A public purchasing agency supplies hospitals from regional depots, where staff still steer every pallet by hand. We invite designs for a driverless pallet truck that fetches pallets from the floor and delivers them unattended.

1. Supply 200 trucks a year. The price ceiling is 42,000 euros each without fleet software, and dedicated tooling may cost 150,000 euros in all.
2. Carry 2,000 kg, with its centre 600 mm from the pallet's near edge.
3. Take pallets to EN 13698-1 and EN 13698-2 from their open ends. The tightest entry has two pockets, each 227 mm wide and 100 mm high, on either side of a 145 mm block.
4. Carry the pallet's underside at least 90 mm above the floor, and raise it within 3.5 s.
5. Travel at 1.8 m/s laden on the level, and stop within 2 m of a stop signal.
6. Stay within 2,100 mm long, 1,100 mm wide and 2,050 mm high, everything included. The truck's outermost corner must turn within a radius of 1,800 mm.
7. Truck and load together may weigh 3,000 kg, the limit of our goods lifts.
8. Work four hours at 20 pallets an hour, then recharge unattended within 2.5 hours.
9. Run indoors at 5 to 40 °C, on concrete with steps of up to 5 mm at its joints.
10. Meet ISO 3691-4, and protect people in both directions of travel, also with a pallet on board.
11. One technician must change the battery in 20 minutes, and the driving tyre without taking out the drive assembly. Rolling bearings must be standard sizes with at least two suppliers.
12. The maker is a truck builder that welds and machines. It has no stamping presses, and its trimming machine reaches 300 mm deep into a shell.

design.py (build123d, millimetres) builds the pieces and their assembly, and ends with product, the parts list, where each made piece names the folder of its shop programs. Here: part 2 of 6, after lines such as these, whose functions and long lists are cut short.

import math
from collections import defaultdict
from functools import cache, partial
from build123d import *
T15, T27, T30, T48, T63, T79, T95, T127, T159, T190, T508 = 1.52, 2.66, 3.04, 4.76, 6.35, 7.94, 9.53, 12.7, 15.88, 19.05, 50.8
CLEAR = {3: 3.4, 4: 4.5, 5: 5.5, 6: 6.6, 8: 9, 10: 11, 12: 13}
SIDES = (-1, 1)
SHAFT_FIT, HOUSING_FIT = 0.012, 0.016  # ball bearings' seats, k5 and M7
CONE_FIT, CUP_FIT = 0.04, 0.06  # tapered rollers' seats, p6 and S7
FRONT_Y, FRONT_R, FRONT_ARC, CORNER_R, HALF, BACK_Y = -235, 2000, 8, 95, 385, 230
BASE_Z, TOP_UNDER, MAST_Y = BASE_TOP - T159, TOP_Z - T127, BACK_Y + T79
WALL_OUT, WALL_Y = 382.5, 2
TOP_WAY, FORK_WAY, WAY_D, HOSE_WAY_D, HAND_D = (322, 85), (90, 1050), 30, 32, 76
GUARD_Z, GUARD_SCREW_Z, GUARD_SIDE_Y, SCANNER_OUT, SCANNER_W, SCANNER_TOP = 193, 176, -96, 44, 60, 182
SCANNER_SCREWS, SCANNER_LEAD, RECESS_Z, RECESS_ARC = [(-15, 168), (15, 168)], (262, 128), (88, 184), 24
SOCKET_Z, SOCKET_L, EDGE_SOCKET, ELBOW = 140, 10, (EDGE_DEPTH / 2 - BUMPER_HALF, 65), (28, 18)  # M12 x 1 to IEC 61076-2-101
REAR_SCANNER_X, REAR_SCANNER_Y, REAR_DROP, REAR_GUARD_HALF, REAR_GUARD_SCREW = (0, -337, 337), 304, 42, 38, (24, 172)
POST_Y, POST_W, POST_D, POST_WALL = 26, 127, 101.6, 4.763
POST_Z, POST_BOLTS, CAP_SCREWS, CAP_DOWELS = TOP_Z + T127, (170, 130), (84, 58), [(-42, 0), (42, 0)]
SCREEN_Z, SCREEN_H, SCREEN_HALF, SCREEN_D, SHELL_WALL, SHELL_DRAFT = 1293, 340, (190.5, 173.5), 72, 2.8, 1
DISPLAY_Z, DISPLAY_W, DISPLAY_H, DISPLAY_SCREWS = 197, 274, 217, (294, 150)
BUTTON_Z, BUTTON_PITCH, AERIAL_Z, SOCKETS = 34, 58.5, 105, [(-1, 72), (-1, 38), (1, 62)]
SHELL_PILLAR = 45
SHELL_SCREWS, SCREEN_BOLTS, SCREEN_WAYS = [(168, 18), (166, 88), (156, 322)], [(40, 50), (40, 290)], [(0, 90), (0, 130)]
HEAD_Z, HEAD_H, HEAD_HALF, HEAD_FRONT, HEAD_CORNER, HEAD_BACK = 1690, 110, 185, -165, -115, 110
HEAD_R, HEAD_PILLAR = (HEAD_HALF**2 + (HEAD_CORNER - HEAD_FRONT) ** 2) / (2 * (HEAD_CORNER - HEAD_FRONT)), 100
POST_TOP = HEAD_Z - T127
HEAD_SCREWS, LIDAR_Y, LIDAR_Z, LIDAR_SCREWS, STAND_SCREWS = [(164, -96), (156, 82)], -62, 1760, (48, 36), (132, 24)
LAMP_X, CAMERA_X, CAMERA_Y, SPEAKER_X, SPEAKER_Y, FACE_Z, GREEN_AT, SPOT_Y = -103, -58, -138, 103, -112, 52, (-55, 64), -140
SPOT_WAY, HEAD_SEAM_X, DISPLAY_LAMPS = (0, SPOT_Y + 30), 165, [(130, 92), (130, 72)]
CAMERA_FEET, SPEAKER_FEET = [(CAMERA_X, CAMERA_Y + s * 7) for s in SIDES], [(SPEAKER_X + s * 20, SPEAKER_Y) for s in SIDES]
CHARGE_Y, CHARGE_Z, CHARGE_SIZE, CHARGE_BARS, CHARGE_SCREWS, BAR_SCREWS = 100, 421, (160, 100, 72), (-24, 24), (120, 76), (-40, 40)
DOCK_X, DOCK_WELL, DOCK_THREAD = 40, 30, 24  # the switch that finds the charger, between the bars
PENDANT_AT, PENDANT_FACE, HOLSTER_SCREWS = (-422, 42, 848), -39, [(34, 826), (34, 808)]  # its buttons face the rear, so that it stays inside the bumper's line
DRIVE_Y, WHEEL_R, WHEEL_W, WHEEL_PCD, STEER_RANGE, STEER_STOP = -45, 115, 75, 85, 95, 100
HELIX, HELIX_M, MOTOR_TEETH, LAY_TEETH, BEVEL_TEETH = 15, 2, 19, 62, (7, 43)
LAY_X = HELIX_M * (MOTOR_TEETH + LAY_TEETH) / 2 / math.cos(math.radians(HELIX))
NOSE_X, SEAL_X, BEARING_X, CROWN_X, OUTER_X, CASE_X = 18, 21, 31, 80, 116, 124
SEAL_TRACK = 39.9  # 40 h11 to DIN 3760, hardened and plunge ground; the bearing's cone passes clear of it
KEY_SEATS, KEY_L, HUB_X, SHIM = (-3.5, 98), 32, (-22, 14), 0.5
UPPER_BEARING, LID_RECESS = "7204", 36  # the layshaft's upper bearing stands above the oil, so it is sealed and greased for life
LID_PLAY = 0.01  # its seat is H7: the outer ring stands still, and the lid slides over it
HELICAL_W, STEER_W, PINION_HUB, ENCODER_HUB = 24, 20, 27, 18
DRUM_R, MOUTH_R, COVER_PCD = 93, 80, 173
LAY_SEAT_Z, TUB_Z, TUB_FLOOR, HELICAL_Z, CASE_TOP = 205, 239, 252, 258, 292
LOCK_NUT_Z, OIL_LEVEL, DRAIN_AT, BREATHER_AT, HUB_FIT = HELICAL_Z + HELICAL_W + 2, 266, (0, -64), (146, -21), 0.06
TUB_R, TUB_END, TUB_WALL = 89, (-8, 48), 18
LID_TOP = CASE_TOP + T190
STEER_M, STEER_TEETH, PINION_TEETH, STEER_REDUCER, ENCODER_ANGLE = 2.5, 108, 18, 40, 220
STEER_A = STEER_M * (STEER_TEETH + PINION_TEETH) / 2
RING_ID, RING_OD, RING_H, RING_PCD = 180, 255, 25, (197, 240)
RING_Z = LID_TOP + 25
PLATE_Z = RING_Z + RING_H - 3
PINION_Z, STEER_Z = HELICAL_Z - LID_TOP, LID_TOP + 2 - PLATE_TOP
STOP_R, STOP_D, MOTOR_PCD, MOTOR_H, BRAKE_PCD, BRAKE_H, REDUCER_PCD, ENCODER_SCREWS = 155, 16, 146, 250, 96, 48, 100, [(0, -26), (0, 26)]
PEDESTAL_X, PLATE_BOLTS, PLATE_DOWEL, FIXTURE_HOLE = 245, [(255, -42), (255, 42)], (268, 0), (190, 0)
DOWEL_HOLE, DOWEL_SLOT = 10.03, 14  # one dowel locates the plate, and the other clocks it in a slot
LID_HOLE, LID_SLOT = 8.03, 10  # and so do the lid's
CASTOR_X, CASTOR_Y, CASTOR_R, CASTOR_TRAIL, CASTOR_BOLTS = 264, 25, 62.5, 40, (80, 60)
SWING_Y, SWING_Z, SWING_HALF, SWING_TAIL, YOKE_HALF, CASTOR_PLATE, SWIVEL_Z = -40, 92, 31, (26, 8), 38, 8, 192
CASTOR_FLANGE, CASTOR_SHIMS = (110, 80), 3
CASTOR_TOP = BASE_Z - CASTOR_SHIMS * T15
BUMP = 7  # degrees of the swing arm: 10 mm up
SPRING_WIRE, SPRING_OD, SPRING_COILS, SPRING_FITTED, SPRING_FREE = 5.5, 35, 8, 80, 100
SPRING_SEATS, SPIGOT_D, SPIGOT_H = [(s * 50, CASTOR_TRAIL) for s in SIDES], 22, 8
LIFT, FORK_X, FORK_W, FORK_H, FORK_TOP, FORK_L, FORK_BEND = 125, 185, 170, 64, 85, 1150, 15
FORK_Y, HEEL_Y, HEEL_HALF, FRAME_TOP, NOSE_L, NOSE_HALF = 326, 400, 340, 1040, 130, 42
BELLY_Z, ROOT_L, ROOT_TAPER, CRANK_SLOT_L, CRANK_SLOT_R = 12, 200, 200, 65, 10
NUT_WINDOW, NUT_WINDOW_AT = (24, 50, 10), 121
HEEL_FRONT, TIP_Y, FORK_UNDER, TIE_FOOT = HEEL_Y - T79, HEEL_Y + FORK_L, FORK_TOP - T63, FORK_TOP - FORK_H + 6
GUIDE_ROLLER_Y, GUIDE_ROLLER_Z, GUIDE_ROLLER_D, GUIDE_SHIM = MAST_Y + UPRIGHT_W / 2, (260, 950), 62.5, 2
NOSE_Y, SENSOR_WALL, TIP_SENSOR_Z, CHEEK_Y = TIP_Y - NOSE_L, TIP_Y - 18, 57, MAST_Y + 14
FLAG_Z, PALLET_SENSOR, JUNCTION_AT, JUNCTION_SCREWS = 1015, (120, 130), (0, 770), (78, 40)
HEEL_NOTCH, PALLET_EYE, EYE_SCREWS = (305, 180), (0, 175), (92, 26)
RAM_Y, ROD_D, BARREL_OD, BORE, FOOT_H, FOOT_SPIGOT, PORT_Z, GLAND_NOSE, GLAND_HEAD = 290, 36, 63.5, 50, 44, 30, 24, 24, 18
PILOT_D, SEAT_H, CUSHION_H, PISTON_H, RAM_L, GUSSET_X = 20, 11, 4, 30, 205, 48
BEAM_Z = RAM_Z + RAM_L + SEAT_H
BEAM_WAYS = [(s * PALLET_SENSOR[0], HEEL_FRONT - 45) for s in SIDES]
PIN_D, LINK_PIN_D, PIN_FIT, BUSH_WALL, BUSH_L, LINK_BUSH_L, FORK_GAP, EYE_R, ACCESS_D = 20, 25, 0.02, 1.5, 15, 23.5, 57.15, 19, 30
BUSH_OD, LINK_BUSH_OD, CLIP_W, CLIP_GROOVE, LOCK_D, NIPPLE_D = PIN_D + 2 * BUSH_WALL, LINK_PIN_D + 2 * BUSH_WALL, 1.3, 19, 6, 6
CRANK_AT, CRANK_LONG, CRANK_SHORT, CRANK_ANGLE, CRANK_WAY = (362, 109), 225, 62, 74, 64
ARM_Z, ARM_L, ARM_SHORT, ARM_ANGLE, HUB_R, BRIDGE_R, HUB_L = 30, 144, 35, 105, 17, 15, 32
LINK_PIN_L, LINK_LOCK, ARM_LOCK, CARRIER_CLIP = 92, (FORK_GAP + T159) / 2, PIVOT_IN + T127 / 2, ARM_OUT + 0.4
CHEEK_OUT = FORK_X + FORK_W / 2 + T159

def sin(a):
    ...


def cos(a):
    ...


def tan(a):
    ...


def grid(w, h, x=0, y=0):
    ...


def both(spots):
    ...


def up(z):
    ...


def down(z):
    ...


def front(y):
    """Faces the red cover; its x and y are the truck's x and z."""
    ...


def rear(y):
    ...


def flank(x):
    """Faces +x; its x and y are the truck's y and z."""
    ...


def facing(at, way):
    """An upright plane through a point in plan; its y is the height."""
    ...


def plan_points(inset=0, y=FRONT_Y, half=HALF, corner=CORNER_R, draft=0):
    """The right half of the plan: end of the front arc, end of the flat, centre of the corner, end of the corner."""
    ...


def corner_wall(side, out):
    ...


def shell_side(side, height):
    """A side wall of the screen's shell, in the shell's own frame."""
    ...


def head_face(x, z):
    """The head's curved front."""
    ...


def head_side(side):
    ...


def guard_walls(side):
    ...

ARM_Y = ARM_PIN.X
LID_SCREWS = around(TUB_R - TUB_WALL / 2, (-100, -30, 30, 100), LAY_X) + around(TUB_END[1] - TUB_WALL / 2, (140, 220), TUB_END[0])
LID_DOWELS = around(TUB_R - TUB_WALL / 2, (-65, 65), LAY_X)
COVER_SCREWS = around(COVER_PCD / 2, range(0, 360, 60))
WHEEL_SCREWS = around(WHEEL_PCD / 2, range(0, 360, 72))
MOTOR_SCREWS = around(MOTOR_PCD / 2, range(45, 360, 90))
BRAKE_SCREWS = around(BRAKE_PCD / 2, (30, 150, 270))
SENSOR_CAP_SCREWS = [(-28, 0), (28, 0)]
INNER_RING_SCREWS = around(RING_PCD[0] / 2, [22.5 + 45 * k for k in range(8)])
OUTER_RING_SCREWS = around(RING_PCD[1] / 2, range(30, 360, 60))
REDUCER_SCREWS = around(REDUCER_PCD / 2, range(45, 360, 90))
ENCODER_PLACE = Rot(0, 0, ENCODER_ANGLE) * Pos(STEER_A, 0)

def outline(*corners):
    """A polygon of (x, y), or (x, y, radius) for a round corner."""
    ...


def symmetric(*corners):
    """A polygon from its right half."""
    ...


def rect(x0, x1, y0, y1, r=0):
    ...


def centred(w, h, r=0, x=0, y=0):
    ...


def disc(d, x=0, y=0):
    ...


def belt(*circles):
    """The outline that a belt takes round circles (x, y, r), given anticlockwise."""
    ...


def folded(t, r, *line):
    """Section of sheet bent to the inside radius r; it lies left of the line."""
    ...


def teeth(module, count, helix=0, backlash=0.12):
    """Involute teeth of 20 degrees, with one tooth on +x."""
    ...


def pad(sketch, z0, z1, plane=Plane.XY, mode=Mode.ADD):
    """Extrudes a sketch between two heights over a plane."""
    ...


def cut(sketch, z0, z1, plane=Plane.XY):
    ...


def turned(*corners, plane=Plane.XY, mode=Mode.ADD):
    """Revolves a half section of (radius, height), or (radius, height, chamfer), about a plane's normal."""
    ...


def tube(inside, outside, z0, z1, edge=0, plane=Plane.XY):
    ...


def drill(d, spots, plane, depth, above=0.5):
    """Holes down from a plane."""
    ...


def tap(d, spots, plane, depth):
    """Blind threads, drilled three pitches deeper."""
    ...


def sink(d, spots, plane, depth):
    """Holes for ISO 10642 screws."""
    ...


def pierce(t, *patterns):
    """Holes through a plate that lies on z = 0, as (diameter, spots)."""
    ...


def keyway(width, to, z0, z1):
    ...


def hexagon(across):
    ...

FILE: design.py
def make_right_guard():
    gap, under, tip = T48 + 5, GUARD_Z - T48, corner_wall(1, SCANNER_OUT)
    wall, side = guard_walls(1)
    spot = lambda plane, x, out: tuple(plane.from_local_coords((x, 0, out)))[:2]
    rim = [spot(wall, -28, 0), (*spot(wall, -28, 22), 5), (*spot(tip, -42, 40), 6), (*spot(tip, 42, 40), 6), (*spot(side, 24, 21), 5), spot(side, 24, 0)]
    _, b, centre, c = plan_points(-gap)
    with BuildPart() as p:
        pad(outline(*rim, centre), under, GUARD_Z)
        cut(outline(centre, spot(wall, -40, -20), spot(wall, -40, gap), b), under, GUARD_Z)
        cut(outline(centre, c, spot(side, 40, gap), spot(side, 40, -20)), under, GUARD_Z)
        cut(disc(2 * (CORNER_R + gap), centre.X, centre.Y) & outline(centre, centre + (b - centre) * 2, centre + (c - centre) * 2), under, GUARD_Z)
        for plane, tab in ((wall, (-14, 22)), (side, (-18, 18))):
            across = Plane(plane.origin, x_dir=plane.z_dir, z_dir=-plane.x_dir)
            pad(folded(T48, 5, (gap + 2, GUARD_Z), (0, GUARD_Z), (0, GUARD_SCREW_Z - 10)), *tab, across)
            drill(CLEAR[6], [(0, GUARD_SCREW_Z)], plane.offset(T48), T48 + 1)
    return p.part


def make_left_guard():
    with BuildPart() as p:
        add(mirror(make_right_guard(), Plane.YZ, mode=Mode.PRIVATE))
    return p.part


def make_rear_guard():
    """Carries a scanner behind the bulkhead"""
    under = GUARD_Z - T48 - REAR_DROP
    with BuildPart() as p:
        pad(folded(T48, 5, (MAST_Y, REAR_GUARD_SCREW[1] + 12), (MAST_Y, under), (REAR_SCANNER_Y + 35, under)), -REAR_GUARD_HALF, REAR_GUARD_HALF, flank(0))
        drill(CLEAR[6], both([REAR_GUARD_SCREW]), rear(MAST_Y + T48), T48 + 1)
    return p.part


def make_scanner_hood():
    """Its y is the height, its z points out of the corner."""
    w, top = SCANNER_W / 2 + T27, GUARD_Z - T48
    with BuildPart() as p:
        pad(folded(T27, T27, (w, 158), (w, top), (-w, top), (-w, 158)), -28, 28)
        pad(folded(T27, T27, (-20, top), (-37, top), (-37, 126)), -24, 24, Plane((0, 0, 0), x_dir=(0, 0, -1), z_dir=(1, 0, 0)))
        drill(30, [(0, 148)], up(37), T27 + 1)
        drill(CLEAR[4], SCANNER_SCREWS, Plane((w, 0, 0), x_dir=(0, 0, -1), z_dir=(1, 0, 0)), 2 * w + 1)
    return p.part


def make_scanner():
    upright = Plane((0, 0, 0), x_dir=(1, 0, 0), z_dir=(0, 1, 0))
    with BuildPart() as p:
        pad(centred(SCANNER_W, SCANNER_W, 8), 128, SCANNER_TOP, upright)
        pad(disc(12, 0, SOCKET_Z), -SCANNER_W / 2 - SOCKET_L, -SCANNER_W / 2)
        for s in SIDES:
            drill(4, SCANNER_SCREWS, Plane((s * SCANNER_W / 2, 0, 0), x_dir=(0, 0, -s), z_dir=(s, 0, 0)), 9)
    return p.part


def make_scanner_optic():
    with BuildPart() as p:
        turned((0, 92), (21, 92, 3), (27, 122), (29, 122), (29, 128), (0, 128), plane=Plane((0, 0, 0), x_dir=(1, 0, 0), z_dir=(0, 1, 0)))
    return p.part


def make_lead_plug():
    """Angled, M12 x 1, in the frame of its socket; its lead leaves along x."""
    reach, height = ELBOW
    with BuildPart() as p:
        turned((6, 0), (8, 0, 0.5), (8, 11, 0.5), (7, 11), (7, height + 7, 2), (0, height + 7), (0, SOCKET_L + 0.5), (6, SOCKET_L + 0.5))
        turned((0, 0), (5.5, 0), (5.5, reach - 10), (3.5, reach), (0, reach), plane=Plane((0, 0, height), z_dir=(1, 0, 0)))
    return p.part


# ---------------------------------------------------------------- post, screen and head


def make_post():
    t = POST_WALL
    with BuildPart() as p:
        pad(centred(POST_W, POST_D, 2 * t), 0, POST_TOP - POST_Z)
        cut(centred(POST_W - 2 * t, POST_D - 2 * t, t), 0, POST_TOP - POST_Z)
        for d, spots in ((4, both(SCREEN_BOLTS)), (WAY_D, SCREEN_WAYS)):
            drill(d, [(x, z + SCREEN_Z - POST_Z) for x, z in spots], front(-POST_D / 2), t + 1)
    return p.part


def make_post_foot():
    with BuildPart() as p:
        pad(centred(POST_BOLTS[0] + 36, POST_BOLTS[1] + 36, 15), 0, T127)
        pierce(T127, (70, [(0, 0)]), (10, grid(*POST_BOLTS)))
    return p.part


def make_post_cap():
    with BuildPart() as p:
        pad(centred(POST_W - 2, POST_D - 2, 9), 0, T127)
        pierce(T127, (48, [(0, 0)]), (8, grid(*CAP_SCREWS)), (6, CAP_DOWELS))
    return p.part


def screen_outline(inset):
    low, high = SCREEN_HALF
    return symmetric((low - inset, inset, 26 - inset), (high - inset, SCREEN_H - inset, 26 - inset))


def make_screen_back():
    with BuildPart() as p:
        pad(screen_outline(0), 0, T30)
        pierce(T30, (CLEAR[4], both(SCREEN_BOLTS + SHELL_SCREWS)), (WAY_D, SCREEN_WAYS))
    return p.part


@cache
def screen_form(wall=0):
    """All that the screen's shell encloses, from its outer face or from a wall further in."""
    top, grow = SCREEN_D - wall, wall * tan(22.5)
    with BuildPart() as p:
        extrude(screen_outline(wall), amount=top, dir=(0, 0, 1), taper=SHELL_DRAFT)
        fillet(p.edges().group_by(Axis.Z)[-1], 9 - wall)
        loft([Pos(0, DISPLAY_Z, top - k) * centred(DISPLAY_W + 28 + 2 * (grow - k), DISPLAY_H + 25 + 2 * (grow - k), 11 + grow - k) for k in (5, 0)], mode=Mode.SUBTRACT)
        for k in range(-2, 3):
            cut(Pos(k * BUTTON_PITCH, BUTTON_Z) * symmetric((17 + wall, -18 - wall, 16 + wall), (17 + wall, 25 + wall, 2 + wall)), top - 1.5, top)
    return p.part


@cache
def screen_moulding():
    d = SCREEN_D
    with BuildPart() as p:
        add(screen_form())
        add(screen_form(SHELL_WALL), mode=Mode.SUBTRACT)
        cut(centred(DISPLAY_W + 1, DISPLAY_H + 1, 4, 0, DISPLAY_Z), d - 20, d)
        for k in range(-2, 3):
            drill(19.4 if k else 12.5, [(k * BUTTON_PITCH, BUTTON_Z)], up(d), 6)
        for x, y in grid(*DISPLAY_SCREWS, 0, DISPLAY_Z):
            turned((1.7, d - 22), (4, d - 22), (4.4, d - 5.2), (0, d - 5.2), (0, d - 7.2), (1.45, d - 7.2), plane=Plane((x, y, 0)))
        for x, y in both(SHELL_SCREWS):
            insert = [(2.2, SHELL_PILLAR + 8), (2.5, SHELL_PILLAR + 8), (2.5, SHELL_PILLAR)]
            turned(*insert, (4.5, SHELL_PILLAR), (4.9, d - 2), (0, d - 2), (0, d - 4), (2, d - 4), plane=Plane((x, y, 0)))
    return p.part


def make_screen_shell():
    with BuildPart() as p:
        add(screen_moulding())
        for s, z, hole in [(s, AERIAL_Z, 8.4) for s in SIDES] + [(s, z, 12.4) for s, z in SOCKETS]:
            drill(hole, [(0, 0)], shell_side(s, z), SHELL_WALL + 1)
    return p.part


def make_display():
    """Its face is at z = 0."""
    with BuildPart() as p:
        pad(centred(DISPLAY_W, DISPLAY_H, 4), -44, 0)
        chamfer(p.edges().group_by(Axis.Z)[-1], 2)
        cut(centred(246, 185), -2, 0)
        drill(5, DISPLAY_LAMPS, up(0), 1)
        for x, y in grid(*DISPLAY_SCREWS):
            pad(centred(24, 16, 2, x - math.copysign(4, x), y), -22, -20)
        drill(4.5, grid(*DISPLAY_SCREWS), up(-20), 3)
        pad(centred(40, 14, 2, 0, -70), -48, -44)
    return p.part


def make_display_glass():
    with BuildPart() as p:
        pad(centred(246, 185), -2, -0.5)
    return p.part


def head_outline(inset):
    x, back = HEAD_HALF - inset, HEAD_BACK - inset
    y = HEAD_FRONT + HEAD_R - math.sqrt((HEAD_R - inset) ** 2 - x * x)
    with BuildSketch() as sketch:
        with BuildLine():
            ThreePointArc((-x, y), (0, HEAD_FRONT + inset), (x, y))
            Polyline((x, y), (x, back), (-x, back), (-x, y))
        make_face()
        fillet(sketch.vertices().group_by(Axis.Y)[-1], 36 - inset)
        fillet(sketch.vertices().group_by(Axis.Y)[0], 9 - inset)
    return sketch.sketch


def make_sensor_plate():
    with BuildPart() as p:
        pad(head_outline(SHELL_WALL + 0.5), 0, T63)
        pierce(T63, (48, [(0, POST_Y)]), (CLEAR[8], grid(*CAP_SCREWS, 0, POST_Y) + [(0, SPOT_Y)]), (6, [(x, y + POST_Y) for x, y in CAP_DOWELS]), (12, [SPOT_WAY]))
        pierce(T63, (4.5, CAMERA_FEET + SPEAKER_FEET), (4, both(HEAD_SCREWS) + grid(*STAND_SCREWS, 0, LIDAR_Y)))
    return p.part


@cache
def head_form(wall=0):
    """All that the head's shell encloses, from its outer face or from a wall further in."""
    with BuildPart() as p:
        extrude(head_outline(wall), amount=HEAD_H - wall, dir=(0, 0, 1), taper=SHELL_DRAFT)
        fillet(p.edges().group_by(Axis.Z)[-1], 4.5 - wall)
    return p.part


@cache
def head_moulding():
    with BuildSketch() as grille:
        for r in (36, 26, 16):
            Circle(r + 2)
            Circle(r - 2, mode=Mode.SUBTRACT)
        with PolarLocations(22, 3, start_angle=90):
            Rectangle(44, 5, mode=Mode.SUBTRACT)
        Circle(5)
    with BuildPart() as p:
        add(head_form())
        add(head_form(SHELL_WALL), mode=Mode.SUBTRACT)
        for x, y in both(HEAD_SCREWS):
            pad(disc(14, x, y), T63 + HEAD_PILLAR, HEAD_H - 1)
        drill(CLEAR[4], both(HEAD_SCREWS), up(HEAD_H), 5)
        cut(centred(80, 80, 9, 0, LIDAR_Y), HEAD_H - 5, HEAD_H)
        cut(centred(17, 62, 8, CAMERA_X, FACE_Z), 0, 40, front(HEAD_FRONT + 40))
        cut(Pos(SPEAKER_X, FACE_Z - 3) * grille.sketch, 0, 40, front(HEAD_FRONT + 40))
        for s in SIDES:
            cut(symmetric((0.6, -1), (1, HEAD_H + 1)), -0.8, 1, head_face(s * HEAD_SEAM_X, 0))  # the front panel's seams
    return p.part


def make_head_shell():
    with BuildPart() as p:
        add(head_moulding())
        drill(30.5, [(0, 0)], head_face(LAMP_X, FACE_Z + 3), SHELL_WALL + 2)
        for s in SIDES:
            drill(12.4, [(0, 0)], head_side(s), SHELL_WALL + 1)
    return p.part


def make_lidar_stand():
    h, foot = LIDAR_Z - HEAD_Z - T63, STAND_SCREWS[0] / 2 + 8
    with BuildPart() as p:
        pad(folded(T30, 4, (-foot, 0), (-43, 0), (-43, h - T30), (43, h - T30), (43, 0), (foot, 0)), -26, 26, front(0))
        drill(4.5, grid(*STAND_SCREWS), up(T30), T30 + 1)
        drill(4.5, grid(*LIDAR_SCREWS), up(h), T30 + 1)
    return p.part


def make_lidar():
    with BuildPart() as p:
        pad(centred(78, 78, 8), 0, 52)
        tube(0, 38, 52, 71)
        fillet(p.edges().group_by(Axis.Z)[-1], 16)
        drill(4, grid(*LIDAR_SCREWS), down(0), 9)
    return p.part


def make_camera():
    with BuildPart() as p:
        pad(centred(24, 26, 4), 0, 88)
        for z, d in ((-21, 11), (0, 13), (21, 9)):
            pad(disc(d, 0, FACE_Z - T63 + z), 0, 1, front(-13))
        drill(4, [(x - CAMERA_X, y - CAMERA_Y) for x, y in CAMERA_FEET], down(0), 9)
    return p.part


def make_speaker():
    with BuildPart() as p:
        pad(centred(70, 30, 4), 0, 82)
        turned((0, -8), (10, -9), (30, 0), (30, 1), (0, 1), plane=Plane((0, -15, FACE_Z - 9), z_dir=(0, -1, 0)), mode=Mode.SUBTRACT)
        drill(4, [(x - SPEAKER_X, y - SPEAKER_Y) for x, y in SPEAKER_FEET], down(0), 9)
    return p.part


def make_spot_lamp():
    """Hangs from its stud, which stands on z = 0."""
    with BuildPart() as p:
        turned((0, -30), (16, -28), (27, -18), (33, 0), (34, 26), (29, 26), (29, 23), (0, 23), plane=spot_axis())
        pad(centred(22, 22, 4), -14, 0)
        tube(0, 8, 0, 16)
    return p.part


def spot_axis():
    return Plane((0, -16, -38), x_dir=(1, 0, 0), z_dir=(0, -cos(35), -sin(35)))


def make_spot_lens():
    with BuildPart() as p:
        turned((0, 23), (29, 23), (29, 27), (24, 31), (13, 34), (0, 35), plane=spot_axis())
    return p.part


def stud_part(d, length, *head):
    """A fitting that goes through a panel at z = 0: its head, and its thread below."""
    with BuildPart() as p:
        turned((0, -length), (d / 2, -length, 0.6), (d / 2, 0), *head, (0, head[-1][1]))
    return p.part


def make_signal_lamp():
    return stud_part(12, 14, (20, 0), (20, 8, 2), (13, 10), (13, 24), (27, 32), (27, 34))


def make_signal_lens():
    with BuildPart() as p:
        tube(0, 54, 34, 60)
        fillet(p.edges().group_by(Axis.Z)[-1], 22)
    return p.part


def make_white_lamp():
    return stud_part(30, 22, (26, 0), (26, 4, 1.5))


def make_white_lens():
    with BuildPart() as p:
        tube(0, 36, 4, 9)
        fillet(p.edges().group_by(Axis.Z)[-1], 4)
    return p.part


def make_panel_button():
    return stud_part(19, 28, (11.5, 0), (11.5, 2.5, 1), (8, 2.5), (8, 1.5), (7.5, 1.5), (7.5, 4, 0.5))


def make_button_lens():
    with BuildPart() as p:
        tube(0, 14, 4, 5.5)
        fillet(p.edges().group_by(Axis.Z)[-1], 1.2)
    return p.part


def make_key_switch():
    return stud_part(19, 28, (11.5, 0), (11.5, 3, 1), (7.5, 3), (7.5, 5, 0.5))


def make_switch_key():
    """Its blade is left out inside the lock"""
    with BuildPart() as p:
        pad(symmetric((4, 5), (4, 10), (12, 15, 4), (12, 32, 8)), -1.2, 1.2, front(0))
        drill(5, [(0, 26)], front(-1.2), 3)
    return p.part


def make_panel_socket():
    return stud_part(12, 16, (9, 0), (9, 3), (6, 3), (6, 12, 0.6))


def make_pendant_plug():
    """M12 x 1, in the frame of its socket."""
    with BuildPart() as p:
        turned((6, 3), (8, 3, 0.5), (8, 17, 0.5), (6.5, 17), (6.5, 19), (7.5, 19), (7.5, 44, 1), (4.5, 44), (3.5, 56), (0, 56), (0, 12.5), (6, 12.5))
    return p.part


def make_aerial():
    with BuildPart() as p:
        add(stud_part(8, 11, (7, 0), (7, 4), (5, 4), (5, 36, 1)))
        turned((0, 0), (4.5, 0), (3.5, 82, 1), (0, 82), plane=Plane((0, 0, 30), z_dir=(0, cos(3), sin(3))))
    return p.part


def make_stop_switch():
    return stud_part(22, 40, (29, 0), (29, 3, 1), (15, 5), (15, 16))


def make_stop_button():
    with BuildPart() as p:
        turned((0, 16), (12, 16), (12, 21), (20, 23), (20, 33), (0, 33))
        fillet(p.edges().group_by(Axis.Z)[-1], 6)
    return p.part


def make_ring_nut(d):
    with BuildPart() as p:
        pad(hexagon(d + 5), 0, 5)
        pierce(5, (d, [(0, 0)]))
    return p.part


def make_pillar(d, length):
    """A hexagon spacer with a stud below and a thread above."""
    with BuildPart() as p:
        pad(hexagon(round(1.7 * d)), 0, length)
        tube(0, d, -6, 0)
        drill(d, [(0, 0)], up(length), 2.5 * d)
    return p.part


def make_barrel_switch():
    """M12 x 1, with its face at z = 0."""
    with BuildPart() as p:
        turned((0, 0), (6, 0, 0.5), (6, 42), (4.5, 42), (4.5, 50, 1), (0, 50))
    return p.part


# ---------------------------------------------------------------- charging block and pendant


def make_charging_block():
    w, h, d = CHARGE_SIZE
    with BuildPart() as p:
        pad(centred(w, h, 8), 0, d)
        for y in CHARGE_BARS:
            drill(14, [(0, y)], up(d), d + 1)
            tap(6, [(x, y) for x in BAR_SCREWS], up(d), 16)
        tap(6, grid(*CHARGE_SCREWS), down(0), 20)
        drill(12, [(DOCK_X, 0)], up(d), d + 1)  # M12 x 1
        drill(DOCK_WELL, [(DOCK_X, 0)], down(0), d - DOCK_THREAD)
    return p.part


def make_charging_bar():
    with BuildPart() as p:
        pad(centred(CHARGE_SIZE[0] - 24, 28, 4), 0, T63)
        sink(6, [(x, 0) for x in BAR_SCREWS], up(T63), T63)
    return p.part


def make_holster():
    reach = -WALL_OUT - T15 - PENDANT_AT[0]
    with BuildPart() as p:
        pad(folded(T48, 5, (reach, -48), (reach, 0), (-32, 0)), -32, 38, front(0))
        cut(centred(38, 46, 8, 0, -3), -T48, 0)
        cut(rect(-40, 0, -10, 4), -T48, 0)
        drill(CLEAR[4], [(y - PENDANT_AT[1], z - PENDANT_AT[2]) for y, z in HOLSTER_SCREWS], flank(reach), T48 + 1)
    return p.part


def make_pendant():
    """Its head stands on z = 0."""
    with BuildPart() as p:
        pad(outline((-30, 0, 5), (36, 0, 5), (36, 74, 6), (-40, 66, 6)), -28, 28, front(0))
        fillet(p.edges().group_by(Axis.Y)[0] + p.edges().group_by(Axis.Y)[-1], 4)
        loft([Pos(x, 0, z) * centred(w, d, 9) for x, z, w, d in ((1, 1, 38, 34), (10, -55, 31, 30), (18, -112, 24, 26))])
        pad(centred(30, 30, 9, 18, 0), -122, -112)
        pad(disc(11, 18, 0), -140, -122)
        for y, z, d in ((0, 46, 18), (-13, 16, 14), (13, 16, 14)):
            pad(disc(d, y, z), PENDANT_FACE, -28, flank(0))
    return p.part


def make_pendant_stop():
    with BuildPart() as p:
        pad(disc(26, 0, 46), PENDANT_FACE - 5, PENDANT_FACE, flank(0))
        fillet(p.edges().group_by(Axis.X)[0], 3)
    return p.part


def make_pendant_knob():
    with BuildPart() as p:
        pad(disc(20, 18, 34), 0, 10, front(-28))
        chamfer(p.edges().group_by(Axis.Y)[0], 1.5)
    return p.part


# ---------------------------------------------------------------- drive unit

AXLE = Plane((0, 0, WHEEL_R), x_dir=(0, 1, 0), z_dir=(1, 0, 0))
LAYSHAFT = Plane((LAY_X, 0, 0))


def tub_outline(inset):
    return belt((TUB_END[0], 0, TUB_END[1] - inset), (LAY_X, 0, TUB_R - inset))


@cache
def case_casting(stock=0):
    """The outside of the gear case, parted at y = 0, with so much machining stock on its faces."""
    top, slope = CASE_TOP + stock, math.tan(math.radians(1.5))
    crown = lambda r: slope * r if stock else 0
    with BuildPart() as tub:
        pad(tub_outline(0), TUB_Z - 3, top + 3)
        side = [(-100, TUB_Z), (0, TUB_Z - 100 * slope), (100, TUB_Z), (100, top), *([(0, top + crown(100))] if stock else []), (-100, top)]
        pad(outline(*side), -100, 200, flank(0), Mode.INTERSECT)
    with BuildPart() as p:
        turned((0, 0), (42, 0), (42, 41), (DRUM_R, 49), (DRUM_R, 140), (0, 140), plane=AXLE)
        fillet([e for e in p.edges().filter_by(GeomType.CIRCLE) if 40 < e.center().X < 50], 6)
        nose, face = NOSE_X - stock, CASE_X + stock
        ends = [(nose, 100), *([(nose - crown(100), 0)] if stock else []), (nose, -100), (face, -100), *([(face + crown(100), 0)] if stock else []), (face, 100)]
        pad(outline(*ends), 0, top, mode=Mode.INTERSECT)
        neck = outline((0, WHEEL_R), (37, WHEEL_R), (37, TUB_Z - 3, 6), (46, TUB_Z - 2.5), (50, TUB_Z + 2), (0, TUB_Z + 2))
        revolve(Pos(LAY_X, 0) * Location(Plane.XZ) * neck, Axis((LAY_X, 0, 0), (0, 0, 1)))
        add(tub.part)
    return p.part


@cache
def case_core(prints=0):
    """The room that the core leaves, with prints of this length."""
    with BuildPart() as p:
        turned((0, NOSE_X - 6 - prints), (21, NOSE_X - 6 - prints), (21, 56), (MOUTH_R - 3, 56, 5), (MOUTH_R - 3, CASE_X + 6 + prints), (0, CASE_X + 6 + prints), plane=AXLE)
        tube(0, 38, WHEEL_R, TUB_FLOOR, plane=LAYSHAFT)
        pad(tub_outline(TUB_WALL), TUB_FLOOR, CASE_TOP + 6 + prints)
    return p.part


def make_gear_case():
    cup = (68 - CUP_FIT) / 2
    with BuildPart() as p:
        add(case_casting())
        add(case_core(), mode=Mode.SUBTRACT)
        seal = [(0, NOSE_X), (28.5, NOSE_X), (27.5, NOSE_X + 1), (27.5, SEAL_X + 7), (26.5, SEAL_X + 7)]
        turned(*seal, (26.5, BEARING_X - SHIM), (cup, BEARING_X - SHIM), (cup, 60), (0, 60), plane=AXLE, mode=Mode.SUBTRACT)
        turned((0, CASE_X - 11), (MOUTH_R, CASE_X - 11), (MOUTH_R, CASE_X - 1), (MOUTH_R + 1, CASE_X), (0, CASE_X), plane=AXLE, mode=Mode.SUBTRACT)
        tap(6, COVER_SCREWS, AXLE.offset(CASE_X), 16)
        for d, floor in ((45, 180), (52 - HOUSING_FIT, LAY_SEAT_Z - SHIM), (54, LAY_SEAT_Z + 17)):
            drill(d, [(LAY_X, 0)], up(TUB_FLOOR), TUB_FLOOR - floor)
        tap(8, LID_SCREWS, up(CASE_TOP), 19)
        drill(8, LID_DOWELS, up(CASE_TOP), 12)
        drill(10, [(0, OIL_LEVEL)], flank(LAY_X + TUB_R), TUB_WALL + 1)  # M10 x 1, for the oil's level
    return p.part


def make_case_lid():
    with BuildPart() as p:
        pad(belt((0, 0, 112), (LAY_X, 0, TUB_R)), 0, T190)
        pierce(T190, (60, [(0, 0)]), (CLEAR[8], LID_SCREWS), (LID_HOLE, LID_DOWELS[:1]), (8, INNER_RING_SCREWS), (6, MOTOR_SCREWS), (STOP_D, [(STOP_R, 0)]), (10, [BREATHER_AT]))
        cut(belt(*[(LID_DOWELS[1][0], LID_DOWELS[1][1] + s * (LID_SLOT - LID_HOLE) / 2, LID_HOLE / 2) for s in SIDES]), 0, T190)
        drill(14, LID_SCREWS, up(T190), 8.5)
        cup, floor = (BEARINGS[UPPER_BEARING][1] + LID_PLAY) / 2, BEARINGS[UPPER_BEARING][2] + SHIM
        turned((0, 0), (cup + 1, 0), (cup, 1), (cup, floor), (LID_RECESS / 2, floor), (LID_RECESS / 2, floor + 1), (0, floor + 1), plane=LAYSHAFT, mode=Mode.SUBTRACT)
    return p.part


def make_breather():
    """M10 x 1; the oil is filled in through its hole."""
    with BuildPart() as p:
        turned((2, -8), (5, -8, 0.6), (5, 0), (4, 0), (4, 8), (6, 8), (6, 16, 1.5), (0, 16), (0, 12), (2, 12))
        pad(hexagon(12) - disc(4), 0, 5)
    return p.part


def make_side_cover():
    """Along the axle, from the case's face."""
    seat = OUTER_X + 18 + SHIM - CASE_X
    spigot, cup = MOUTH_R - 0.03, (62 - CUP_FIT) / 2
    with BuildPart() as p:
        groove = [(spigot, -6), (MOUTH_R - 2, -6), (MOUTH_R - 2, -2.6), (spigot, -2.6)]
        turned((0, seat + 3), (27, seat + 3), (27, seat), (cup, seat), (cup, -9, 0.6), (spigot, -9, 1), *groove, (spigot, 0), (DRUM_R, 0), (DRUM_R, 8, 1), (50, 8), (42, 19), (0, 19))
        drill(CLEAR[6], COVER_SCREWS, up(8), 9)
        drill(10, [DRAIN_AT], up(8), 18)  # M10 x 1
    return p.part

def make_wheel_shaft():
    with BuildPart() as p:
        end, large, small = OUTER_X + 18, (40 + CONE_FIT) / 2, (35 + CONE_FIT) / 2
        hub_seat = [(0, HUB_X[0] + 1), ((35 + HUB_FIT) / 2, HUB_X[0] + 1, 1), ((35 + HUB_FIT) / 2, HUB_X[1])]
        track = [(SEAL_TRACK / 2, HUB_X[1], 0.5), (SEAL_TRACK / 2, BEARING_X - 2), (large, BEARING_X - 1)]
        turned(*hub_seat, *track, (large, BEARING_X + 19), (24, BEARING_X + 19, 0.5), (24, CROWN_X, 0.5), (small, CROWN_X), (small, end, 1), (0, end))
        for z in KEY_SEATS:
            cut(belt((0, z - KEY_L / 2 + 5, 5), (0, z + KEY_L / 2 - 5, 5)), 12.5, 25, flank(0))  # DIN 6885 A 10 x 8
        tap(12, [(0, 0)], down(HUB_X[0] + 1), 28)
    return p.part


def make_wheel_hub():
    with BuildPart() as p:
        turned((17.5, HUB_X[0], 0.5), (27.47, HUB_X[0], 1), (27.47, 0), (55, 0, 0.5), (55, HUB_X[1], 1), (17.5, HUB_X[1], 0.4))
        keyway(10, 20.8, *HUB_X)
        drill(10, WHEEL_SCREWS, up(HUB_X[1]), HUB_X[1] + 0.5)
    return p.part


def make_wheel_centre():
    w = WHEEL_W / 2
    with BuildPart() as p:
        turned((27.5, -12), (84, -12, 5), (86, -w), (95, -w), (95, w), (86, w), (84, 0, 5), (27.5, 0))
        drill(CLEAR[10], WHEEL_SCREWS, up(0), 13)
    return p.part


def make_drive_tyre():
    with BuildPart() as p:
        turned((95, -WHEEL_W / 2), (WHEEL_R, -WHEEL_W / 2, 4), (WHEEL_R, WHEEL_W / 2, 4), (95, WHEEL_W / 2))
    return p.part


def make_crown_wheel():
    """Its spiral teeth are left as their pitch cone"""
    cone = lambda r: LAY_X + 0.4 + r * BEVEL_TEETH[0] / BEVEL_TEETH[1]
    with BuildPart() as p:
        turned((17.5, CROWN_X), (27, CROWN_X, 1), (27, 100), (48, 100), (50, cone(50)), (73, cone(73)), (74, 112, 1), (27, 112), (22, OUTER_X - 2), (22, OUTER_X), (17.5, OUTER_X))
        keyway(10, 20.8, CROWN_X, OUTER_X)
    return p.part


def make_bevel_pinion():
    """Its spiral teeth are left as their pitch cone"""
    seat, journal, key, end = (25 + SHAFT_FIT) / 2, (20 + SHAFT_FIT) / 2, HELICAL_Z + 12.5, CASE_TOP + BEARINGS[UPPER_BEARING][2]
    top = [(seat, LOCK_NUT_Z - 1), (12.5, LOCK_NUT_Z - 1), (12.5, CASE_TOP, 0.6), (journal, CASE_TOP), (journal, end, 0.5), (0, end)]
    cone = lambda z: (z - WHEEL_R) * BEVEL_TEETH[0] / BEVEL_TEETH[1]
    with BuildPart() as p:
        turned((0, 165), (cone(165), 165), (cone(188), 188), (11, 191), (16, 193), (16, LAY_SEAT_Z), (seat, LAY_SEAT_Z), *top)
        cut(belt((0, key - 7, 4), (0, key + 7, 4)), 8.5, 20, flank(0))
    return p.part


def make_lock_nut():
    """KM5, M25 x 1.5"""
    with BuildPart() as p:
        turned((12.5, 0), (16, 0), (19, 1.7), (19, 7), (12.5, 7))
        with PolarLocations(19, 4):
            Box(4, 5, 20, mode=Mode.SUBTRACT)
    return p.part


def make_gear_spacer():
    with BuildPart() as p:
        tube(25.1, 33, LAY_SEAT_Z + BEARINGS["30205"][2], HELICAL_Z, 0.5)
    return p.part


def helical_teeth(count, width, hand):
    twist = hand * math.degrees(width * sin(HELIX) / (HELIX_M * count / 2))
    return Solid.extrude_linear_with_rotation(teeth(HELIX_M, count, HELIX), (0, 0, 0), (0, 0, width), twist)


def make_helical_wheel():
    height = LOCK_NUT_Z - HELICAL_Z
    with BuildPart() as p:
        add(helical_teeth(LAY_TEETH, HELICAL_W, -1))
        turned((0, HELICAL_W), (22, HELICAL_W), (22, height, 0.5), (0, height))
        turned((0, 0), (13, 0), (12.5, 0.5), (12.5, height - 0.5), (13, height), (0, height), mode=Mode.SUBTRACT)
        keyway(8, 15.8, 0, height)
    return p.part


def make_motor_pinion():
    with BuildPart() as p:
        add(helical_teeth(MOTOR_TEETH, HELICAL_W + 2, 1))
        drill(16, [(0, 0)], up(HELICAL_W + 2), HELICAL_W + 3)
        keyway(5, 10.3, 0, HELICAL_W + 2)
    return p.part


def make_drive_motor():
    """From its flange."""
    with BuildPart() as p:
        turned((10.2, -4), (29.97, -4, 0.5), (29.97, 0), (82, 0), (82, 10, 1), (60, 10), (60, 34), (65, 34), (65, MOTOR_H - 30), (62, MOTOR_H - 30), (62, MOTOR_H, 2), (10.2, MOTOR_H))
        with PolarLocations(65, 24, start_angle=7.5), Locations((0, 0, MOTOR_H / 2)):
            Box(10, 7, MOTOR_H - 80, mode=Mode.SUBTRACT)
        pad(rect(-22, 22, -78, -56, 2), MOTOR_H - 60, MOTOR_H - 12)
        for x in (-14, 0, 14):
            pad(disc(11, x, -70), MOTOR_H - 12, MOTOR_H + 4)
        drill(CLEAR[6], MOTOR_SCREWS, up(10), 11)
        drill(6, BRAKE_SCREWS, up(MOTOR_H), 16)
    return p.part


def make_motor_rotor():
    shoulder, top = PINION_Z + HELICAL_W + 2, MOTOR_H + BRAKE_H + 4
    with BuildPart() as p:
        groove = [(8.01, PINION_Z - 1.1), (7.6, PINION_Z - 1.1), (7.6, PINION_Z), (8.01, PINION_Z)]  # DIN 471
        turned((0, PINION_Z - 3), (8.01, PINION_Z - 3, 0.5), *groove, (8.01, shoulder), (10, shoulder), (10, MOTOR_H + 1), (9, MOTOR_H + 1), (9, top, 0.5), (0, top))
        cut(belt((0, PINION_Z + 5.5, 2.5), (0, PINION_Z + 20.5, 2.5)), 5, 12, flank(0))
        cut(belt((0, MOTOR_H + 5, 3), (0, MOTOR_H + 17, 3)), 5.5, 12, flank(0))
        drill(6.05, [(0, 0)], up(top), 2)
    return p.part


def make_brake():
    with BuildPart() as p:
        turned((41, 0), (55, 0), (55, BRAKE_H, 2), (14, BRAKE_H), (14, 22), (41, 22))
        drill(CLEAR[6], BRAKE_SCREWS, up(BRAKE_H), BRAKE_H + 1)
        drill(4, SENSOR_CAP_SCREWS, up(BRAKE_H), 10)
    return p.part


def make_brake_disc():
    with BuildPart() as p:
        turned((9, 1), (16, 1), (16, 12), (40, 12), (40, 21.8), (9, 21.8))
        keyway(6, 11.8, 0, 22)
    return p.part


def make_motor_encoder():
    with BuildPart() as p:
        turned((12, 0), (34, 0), (34, 4), (22, 4), (22, 24, 2), (0, 24), (0, 7), (12, 7))
        drill(CLEAR[4], SENSOR_CAP_SCREWS, up(4), 5)
    return p.part


def make_steering_gear():
    seat, bore = RING_Z - LID_TOP, 82.55
    with BuildPart() as p:
        pad(teeth(STEER_M, STEER_TEETH, backlash=0.15), 2, 2 + STEER_W)
        turned((bore, 0), (108, 0), (108, seat), (RING_ID / 2 - 0.03, seat), (RING_ID / 2 - 0.03, seat + 4, 0.8), (bore, seat + 4))
        turned((0, 0), (bore + 1, 0), (bore, 1), (bore, seat + 4), (0, seat + 4), mode=Mode.SUBTRACT)
        drill(CLEAR[8], INNER_RING_SCREWS, up(seat), seat + 1)
    return p.part


def make_steering_pinion():
    height = STEER_W + 2 + PINION_HUB
    with BuildPart() as p:
        pad(teeth(STEER_M, PINION_TEETH, backlash=0.15), 0, STEER_W + 2)
        turned((0, STEER_W + 2), (18, STEER_W + 2), (18, height, 1), (0, height))
        turned((0, 0), (10, 0), (10, height - 0.5), (10.5, height), (0, height), mode=Mode.SUBTRACT)
        keyway(6, 12.8, 0, height)
    return p.part


def make_encoder_pinion():
    with BuildPart() as p:
        pad(teeth(STEER_M, PINION_TEETH, backlash=0.15), 0, 12)
        turned((0, 12), (14, 12), (14, 12 + ENCODER_HUB, 1), (0, 12 + ENCODER_HUB))
        drill(10, [(0, 0)], up(12 + ENCODER_HUB), 13 + ENCODER_HUB)
        drill(5, [(0, 22)], facing((-14, 0), 180), 14)
        keyway(3, 6.4, 0, 12 + ENCODER_HUB)
    return p.part


def make_slewing_inner():
    with BuildPart() as p:
        tube(RING_ID, 216, 0, RING_H, 0.5)
        pierce(RING_H, (CLEAR[8], INNER_RING_SCREWS))
    return p.part


def make_slewing_outer():
    with BuildPart() as p:
        tube(216.1, RING_OD, 0, RING_H, 0.5)
        pierce(RING_H, (8, OUTER_RING_SCREWS))
    return p.part


def make_drive_plate():
    encoder = lambda spots: [tuple((ENCODER_PLACE * Pos(x, y)).position)[:2] for x, y in spots]
    ends = [[(s * (x + 8), s * y, 22) for x, y in PLATE_BOLTS] for s in SIDES]
    with BuildPart() as p:
        pad(belt(*ends[0], (0, 0, 178), *ends[1], (0, 0, 178)), 0, T190)
        pierce(T190, (222, [(0, 0)]), (60, [(-STEER_A, 0)]), (20, encoder([(0, 0)])), (CLEAR[8], OUTER_RING_SCREWS), (CLEAR[12], both(PLATE_BOLTS)), (DOWEL_HOLE, both([PLATE_DOWEL])[:1]))
        cut(belt(*[(PLATE_DOWEL[0] + s * (DOWEL_SLOT - DOWEL_HOLE) / 2, PLATE_DOWEL[1], DOWEL_HOLE / 2) for s in SIDES]), 0, T190)
        pierce(T190, (6, [(x - STEER_A, y) for x, y in REDUCER_SCREWS]), (4, encoder(ENCODER_SCREWS)), (12, [(STOP_R, 0)]), (CLEAR[6], [FIXTURE_HOLE]))
        drill(RING_OD + 0.1, [(0, 0)], down(0), RING_Z + RING_H - PLATE_Z)
    return p.part


def make_stop_block():
    with BuildPart() as p:
        pad(rect(STOP_R - 12, STOP_R + 14, STOP_D / 2, STOP_D / 2 + 25), 0, T190)
    return p.part


def make_steering_motor():
    """Reducer and servo, from the flange."""
    with BuildPart() as p:
        pad(centred(90, 90, 9), 0, 10)
        turned((0, -3), (29.97, -3, 0.5), (29.97, 0), (40, 0), (40, 92), (0, 92))
        pad(centred(66, 66, 8), 92, 108)
        pad(centred(60, 60, 7), 108, 205)
        tube(0, 56, 205, 232, 2)
        for z in (180, 212):
            pad(centred(18, 16, 2, 0, z), 20, 44, front(0))
        drill(25.4, [(0, 0)], down(-3), 33)
        drill(CLEAR[6], REDUCER_SCREWS, up(10), 11)
    return p.part


def make_steering_shaft():
    shoulder = STEER_Z + STEER_W + 2 + PINION_HUB
    with BuildPart() as p:
        turned((0, STEER_Z + 1), (10, STEER_Z + 1, 0.5), (10, shoulder), (12.5, shoulder), (12.5, 29.8), (0, 29.8))
        cut(belt((0, STEER_Z + 11, 3), (0, STEER_Z + 37, 3)), 6.5, 12, flank(0))
        drill(6, [(0, 0)], down(STEER_Z + 1), 18)
    return p.part


def make_steering_encoder():
    with BuildPart() as p:
        pad(belt((*ENCODER_SCREWS[0], 7), (0, 0, 20), (*ENCODER_SCREWS[1], 7), (0, 0, 20)), 0, 4)
        turned((5.1, -5), (9.95, -5, 0.5), (9.95, 0), (19, 0), (19, 44, 2), (0, 44), (0, 20), (5.1, 20))
        drill(10.2, [(0, 0)], down(0), 20)
        pierce(4, (CLEAR[4], ENCODER_SCREWS))
    return p.part


def make_encoder_shaft():
    with BuildPart() as p:
        tube(0, 10, STEER_Z + 8, 19.9, 0.5)
        cut(rect(-6, -4, -6, 6), STEER_Z + 8, STEER_Z + 36)
        cut(belt((0, STEER_Z + 13.5, 1.5), (0, STEER_Z + 26.5, 1.5)), 3.2, 6, flank(0))  # DIN 6885 A 3 x 3
    return p.part


def make_suspension_spring():
    with BuildPart() as p:
        tube(SPRING_OD - 2 * SPRING_WIRE, SPRING_OD, 0, SPRING_FITTED)
    return p.part


def make_castor_shim():
    with BuildPart() as p:
        pad(centred(*CASTOR_FLANGE, 10), 0, T15)
        pierce(T15, (CLEAR[8], grid(*CASTOR_BOLTS)))
    return p.part


def make_castor_plate():
    under = CASTOR_TOP - CASTOR_PLATE
    with BuildPart() as p:
        pad(centred(*CASTOR_FLANGE, 10), under, CASTOR_TOP)
        turned((0, under), (38, under), (35, SWIVEL_Z), (0, SWIVEL_Z))
        drill(CLEAR[8], grid(*CASTOR_BOLTS), up(CASTOR_TOP), CASTOR_PLATE + 1)
    return p.part


def make_castor_fork():
    """Its front wall stops the swing arm's tail, and polyurethane buffers in the springs end the upward travel; they are drawn in one with it"""
    roof, nose = SWING_Z + SPRING_FITTED, SWING_Y - SWING_TAIL[0] - 2
    tail = SWING_Z + SWING_TAIL[1]
    post = SWING_Z + (CASTOR_TRAIL - SWING_Y + SPIGOT_D / 2) * sin(BUMP) + SPIGOT_H * cos(BUMP)
    with BuildPart() as p:
        pad(outline((nose, roof), (nose, SWING_Z - 16, 12), (SWING_Y + 18, SWING_Z - 16, 12), (8, roof)), -YOKE_HALF, YOKE_HALF, flank(0))
        cut(outline((nose, 0), (20, 0), (20, roof), (nose + 8, roof), (nose + 8, tail), (nose, tail)), -SWING_HALF - 0.3, SWING_HALF + 0.3, flank(0))
        pad(symmetric((YOKE_HALF, nose), (YOKE_HALF, 8), (69, 20, 10), (69, 60, 14)), roof, roof + 8)
        tube(0, 70, roof + 8, SWIVEL_Z - 0.1)
        for x, y in SPRING_SEATS:
            pad(disc(SPIGOT_D, x, y), post, roof)
        drill(16, [(SWING_Y, SWING_Z)], flank(YOKE_HALF), 2 * YOKE_HALF + 1)
    return p.part


def make_castor_arm():
    """The lined bush in its pivot is left out"""
    tail, top, end = SWING_Y - SWING_TAIL[0], SWING_Z + SWING_TAIL[1], CASTOR_TRAIL + 16
    with BuildPart() as p:
        pad(outline((tail, top), (tail, SWING_Z - 6), (end, 38, 18), (end, SWING_Z), (SWING_Y + 20, SWING_Z), (SWING_Y, top)), -SWING_HALF, SWING_HALF, flank(0))
        pad(centred(138, 38, 14, 0, CASTOR_TRAIL), SWING_Z - 8, SWING_Z)
        cut(centred(2 * (SWING_HALF - 6), 200), 0, 200)
        pad(disc(26, SWING_Y, SWING_Z), -SWING_HALF, SWING_HALF, flank(0))
        for x, y in SPRING_SEATS:
            pad(disc(SPIGOT_D, x, y), SWING_Z, SWING_Z + SPIGOT_H)
        drill(16.05, [(SWING_Y, SWING_Z)], flank(SWING_HALF), 2 * SWING_HALF + 1)
        drill(12.2, [(CASTOR_TRAIL, CASTOR_R)], flank(SWING_HALF), 2 * SWING_HALF + 1)
    return p.part


def make_castor_pin():
    w = YOKE_HALF
    groove = [(8, -w - 1.1), (7.6, -w - 1.1), (7.6, -w), (8, -w)]  # DIN 471
    with BuildPart() as p:
        turned((0, -w - 4), (8, -w - 4, 0.8), *groove, (8, w), (11, w), (11, w + 4, 0.8), (0, w + 4))
    return p.part


def make_castor_wheel():
    seat = (35 - HOUSING_FIT) / 2
    half = [(15, 9), (seat, 9), (seat, 20), (24, 20), (26, 8), (46, 8), (48, 20), (CASTOR_R, 20, 3)]
    with BuildPart() as p:
        turned(*[(r, -z, *c) for r, z, *c in half], *reversed(half))
    return p.part


def make_castor_bush():
    """The axle clamps two of these end to end, and the wheel's ball bearings sit on them."""
    with BuildPart() as p:
        turned((6.1, 0), ((15 + SHAFT_FIT) / 2, 0, 0.5), ((15 + SHAFT_FIT) / 2, 20), (10.5, 20), (10.5, 23.5), (6.1, 23.5))
    return p.part


def make_castor_shield():
    with BuildPart() as p:
        turned((6.1, 23.5), (30, 23.5), (46, 21), (46, 22.5), (30, 25), (6.1, 25))
    return p.part


# ---------------------------------------------------------------- fork frame and linkage


def make_fork():
    """Its y and z are the lowered truck's. The webs are deeper at the root and at the roller arm's pin."""
    w, low, flat = FORK_W / 2, FORK_TOP - FORK_H, FORK_W / 2 - T63 - FORK_BEND
    root = [(FORK_Y, BELLY_Z), (HEEL_Y + ROOT_L, BELLY_Z), (HEEL_Y + ROOT_L + ROOT_TAPER, low)]
    belly = [(ARM_Y - 90, low), (ARM_Y - 45, BELLY_Z, 40), (ARM_Y + 45, BELLY_Z, 40), (ARM_Y + 90, low)]
    crank_slot, nut_window = centred(FORK_GAP, 2 * CRANK_SLOT_L, CRANK_SLOT_R, 0, FORK_Y), centred(*NUT_WINDOW, 0, ARM_Y - NUT_WINDOW_AT)
    with BuildPart() as p:
        pad(folded(T63, FORK_BEND, (w, 0), (w, FORK_TOP), (-w, FORK_TOP), (-w, 0)), -NOSE_Y, -FORK_Y, front(0))
        cut(outline((FORK_Y, 0), (NOSE_Y, 0), (NOSE_Y, 36), (NOSE_Y - 70, low), *reversed(root + belly)), -w, w, flank(0))
        pad(symmetric((flat, NOSE_Y), (flat, NOSE_Y + 8), (w - 8, NOSE_Y + 22, 8), (NOSE_HALF - 7, TIP_Y, 22)), FORK_UNDER, FORK_TOP)
        for opening in (crank_slot, nut_window, rect(-48, 48, ARM_Y - 40, ARM_Y + 44, 8), rect(-48, 48, ARM_Y + 70, ARM_Y + 240, 12)):
            cut(opening, FORK_UNDER, FORK_TOP)
        drill(LINK_PIN_D, [(ARM_Y, ARM_Z)], flank(w), FORK_W + 1)
    return p.part


def make_fork_nose():
    """It leads in to the fork's full width."""
    w, start = FORK_W / 2, NOSE_Y + 1.8
    with BuildPart() as p:
        pad(folded(T48, 6, (w, start), (NOSE_HALF, SENSOR_WALL), (-NOSE_HALF, SENSOR_WALL), (-w, start)), 36, FORK_UNDER)
        drill(12, [(0, TIP_SENSOR_Z)], rear(SENSOR_WALL), T48 + 1)
    return p.part


def make_fork_tie():
    """Laps a fork's inner web and takes its moment up to the ram's beam, as the cheek does at the outer web."""
    with BuildPart() as p:
        pad(outline((FORK_Y, TIE_FOOT, 6), (HEEL_FRONT, TIE_FOOT), (HEEL_FRONT, BEAM_Z), (FORK_Y, BEAM_Z)), 0, T127)
        pierce(T127, (ACCESS_D, [CRANK_AT]))
    return p.part


def make_pivot_plate():
    with BuildPart() as p:
        pad(symmetric((42, 13 - ARM_Z, 8), (75, 24 - ARM_Z, 4), (75, 62 - ARM_Z, 4)), 0, T127)
        pierce(T127, (LINK_PIN_D, [(0, 0)]))
        drill(LOCK_D, [(0, T127 / 2)], facing((0, 13 - ARM_Z), -90), FORK_H)
    return p.part


def make_heel_plate():
    """Its lower corners are cut away for the outer scanners, and for the cranks' reamer and pins."""
    w, (notch_x, notch_z) = HEEL_HALF, HEEL_NOTCH
    with BuildPart() as p:
        pad(folded(T79, 10, (w, FORK_Y), (w, HEEL_Y), (-w, HEEL_Y), (-w, FORK_Y)), FORK_TOP, FRAME_TOP)
        for opening in (*[centred(130, 240, 20, s * 165, 880) for s in SIDES], centred(64, 26, 6, *PALLET_EYE)):
            cut(opening, -1, T79 + 1, front(HEEL_Y))
        for s in SIDES:
            cut(centred(2 * (w - notch_x), 2 * notch_z, 8, s * w), 0, HEEL_Y - FORK_Y, front(HEEL_Y))
        drill(12, both([PALLET_SENSOR]), rear(HEEL_Y), T79 + 1)
        drill(4, grid(*JUNCTION_SCREWS, *JUNCTION_AT) + grid(*EYE_SCREWS, *PALLET_EYE), rear(HEEL_Y), T79 + 1)
        for d, x in ((16, FORK_X), (10, FORK_X + LINK_LOCK)):
            drill(d, both([(x, CRANK_AT[1])]), rear(HEEL_Y), T79 + 1)  # for the grease gun, and for the lock pin's punch
    return p.part


def make_cheek():
    flag = [(CHEEK_Y, FLAG_Z + 10), (CHEEK_Y - 8, FLAG_Z + 10), (CHEEK_Y - 8, FLAG_Z - 10), (CHEEK_Y, FLAG_Z - 10)]
    with BuildPart() as p:
        pad(outline((FORK_Y, TIE_FOOT, 6), (HEEL_FRONT, TIE_FOOT), (HEEL_FRONT, FRAME_TOP), (CHEEK_Y, FRAME_TOP, 6), *flag, (CHEEK_Y, 215, 30), (FORK_Y, FORK_TOP, 30)), 0, T159)
        cut(rect(CHEEK_Y + 34, HEEL_FRONT - 34, 590, 870, 25), 0, T159)
        pierce(T159, (ACCESS_D, [CRANK_AT]), (20, [(GUIDE_ROLLER_Y, z) for z in GUIDE_ROLLER_Z]))
    return p.part


def make_crank_lug():
    edge = FORK_Y + 6
    with BuildPart() as p:
        pad(outline((edge, FORK_TOP), (HEEL_FRONT, FORK_TOP), (HEEL_FRONT, 230), (HEEL_FRONT - 16, 230), (edge, 130, 20)), 0, T159)
        pierce(T159, (LINK_PIN_D, [CRANK_AT]))
        drill(LOCK_D, [(0, T159 / 2)], facing((edge, CRANK_AT[1]), 180), HEEL_Y - edge)
    return p.part


def make_ram_beam():
    half = CHEEK_OUT - T159
    with BuildPart() as p:
        pad(rect(-half, half, CHEEK_Y + T127, HEEL_FRONT), 0, T190)
        pierce(T190, (PILOT_D + 2, [(0, RAM_Y)]), (WAY_D, BEAM_WAYS))
    return p.part


def make_beam_web():
    """Takes the ram's force out to the cheeks."""
    with BuildPart() as p:
        pad(rect(T159 - CHEEK_OUT, CHEEK_OUT - T159, 0, 110), 0, T127)
    return p.part
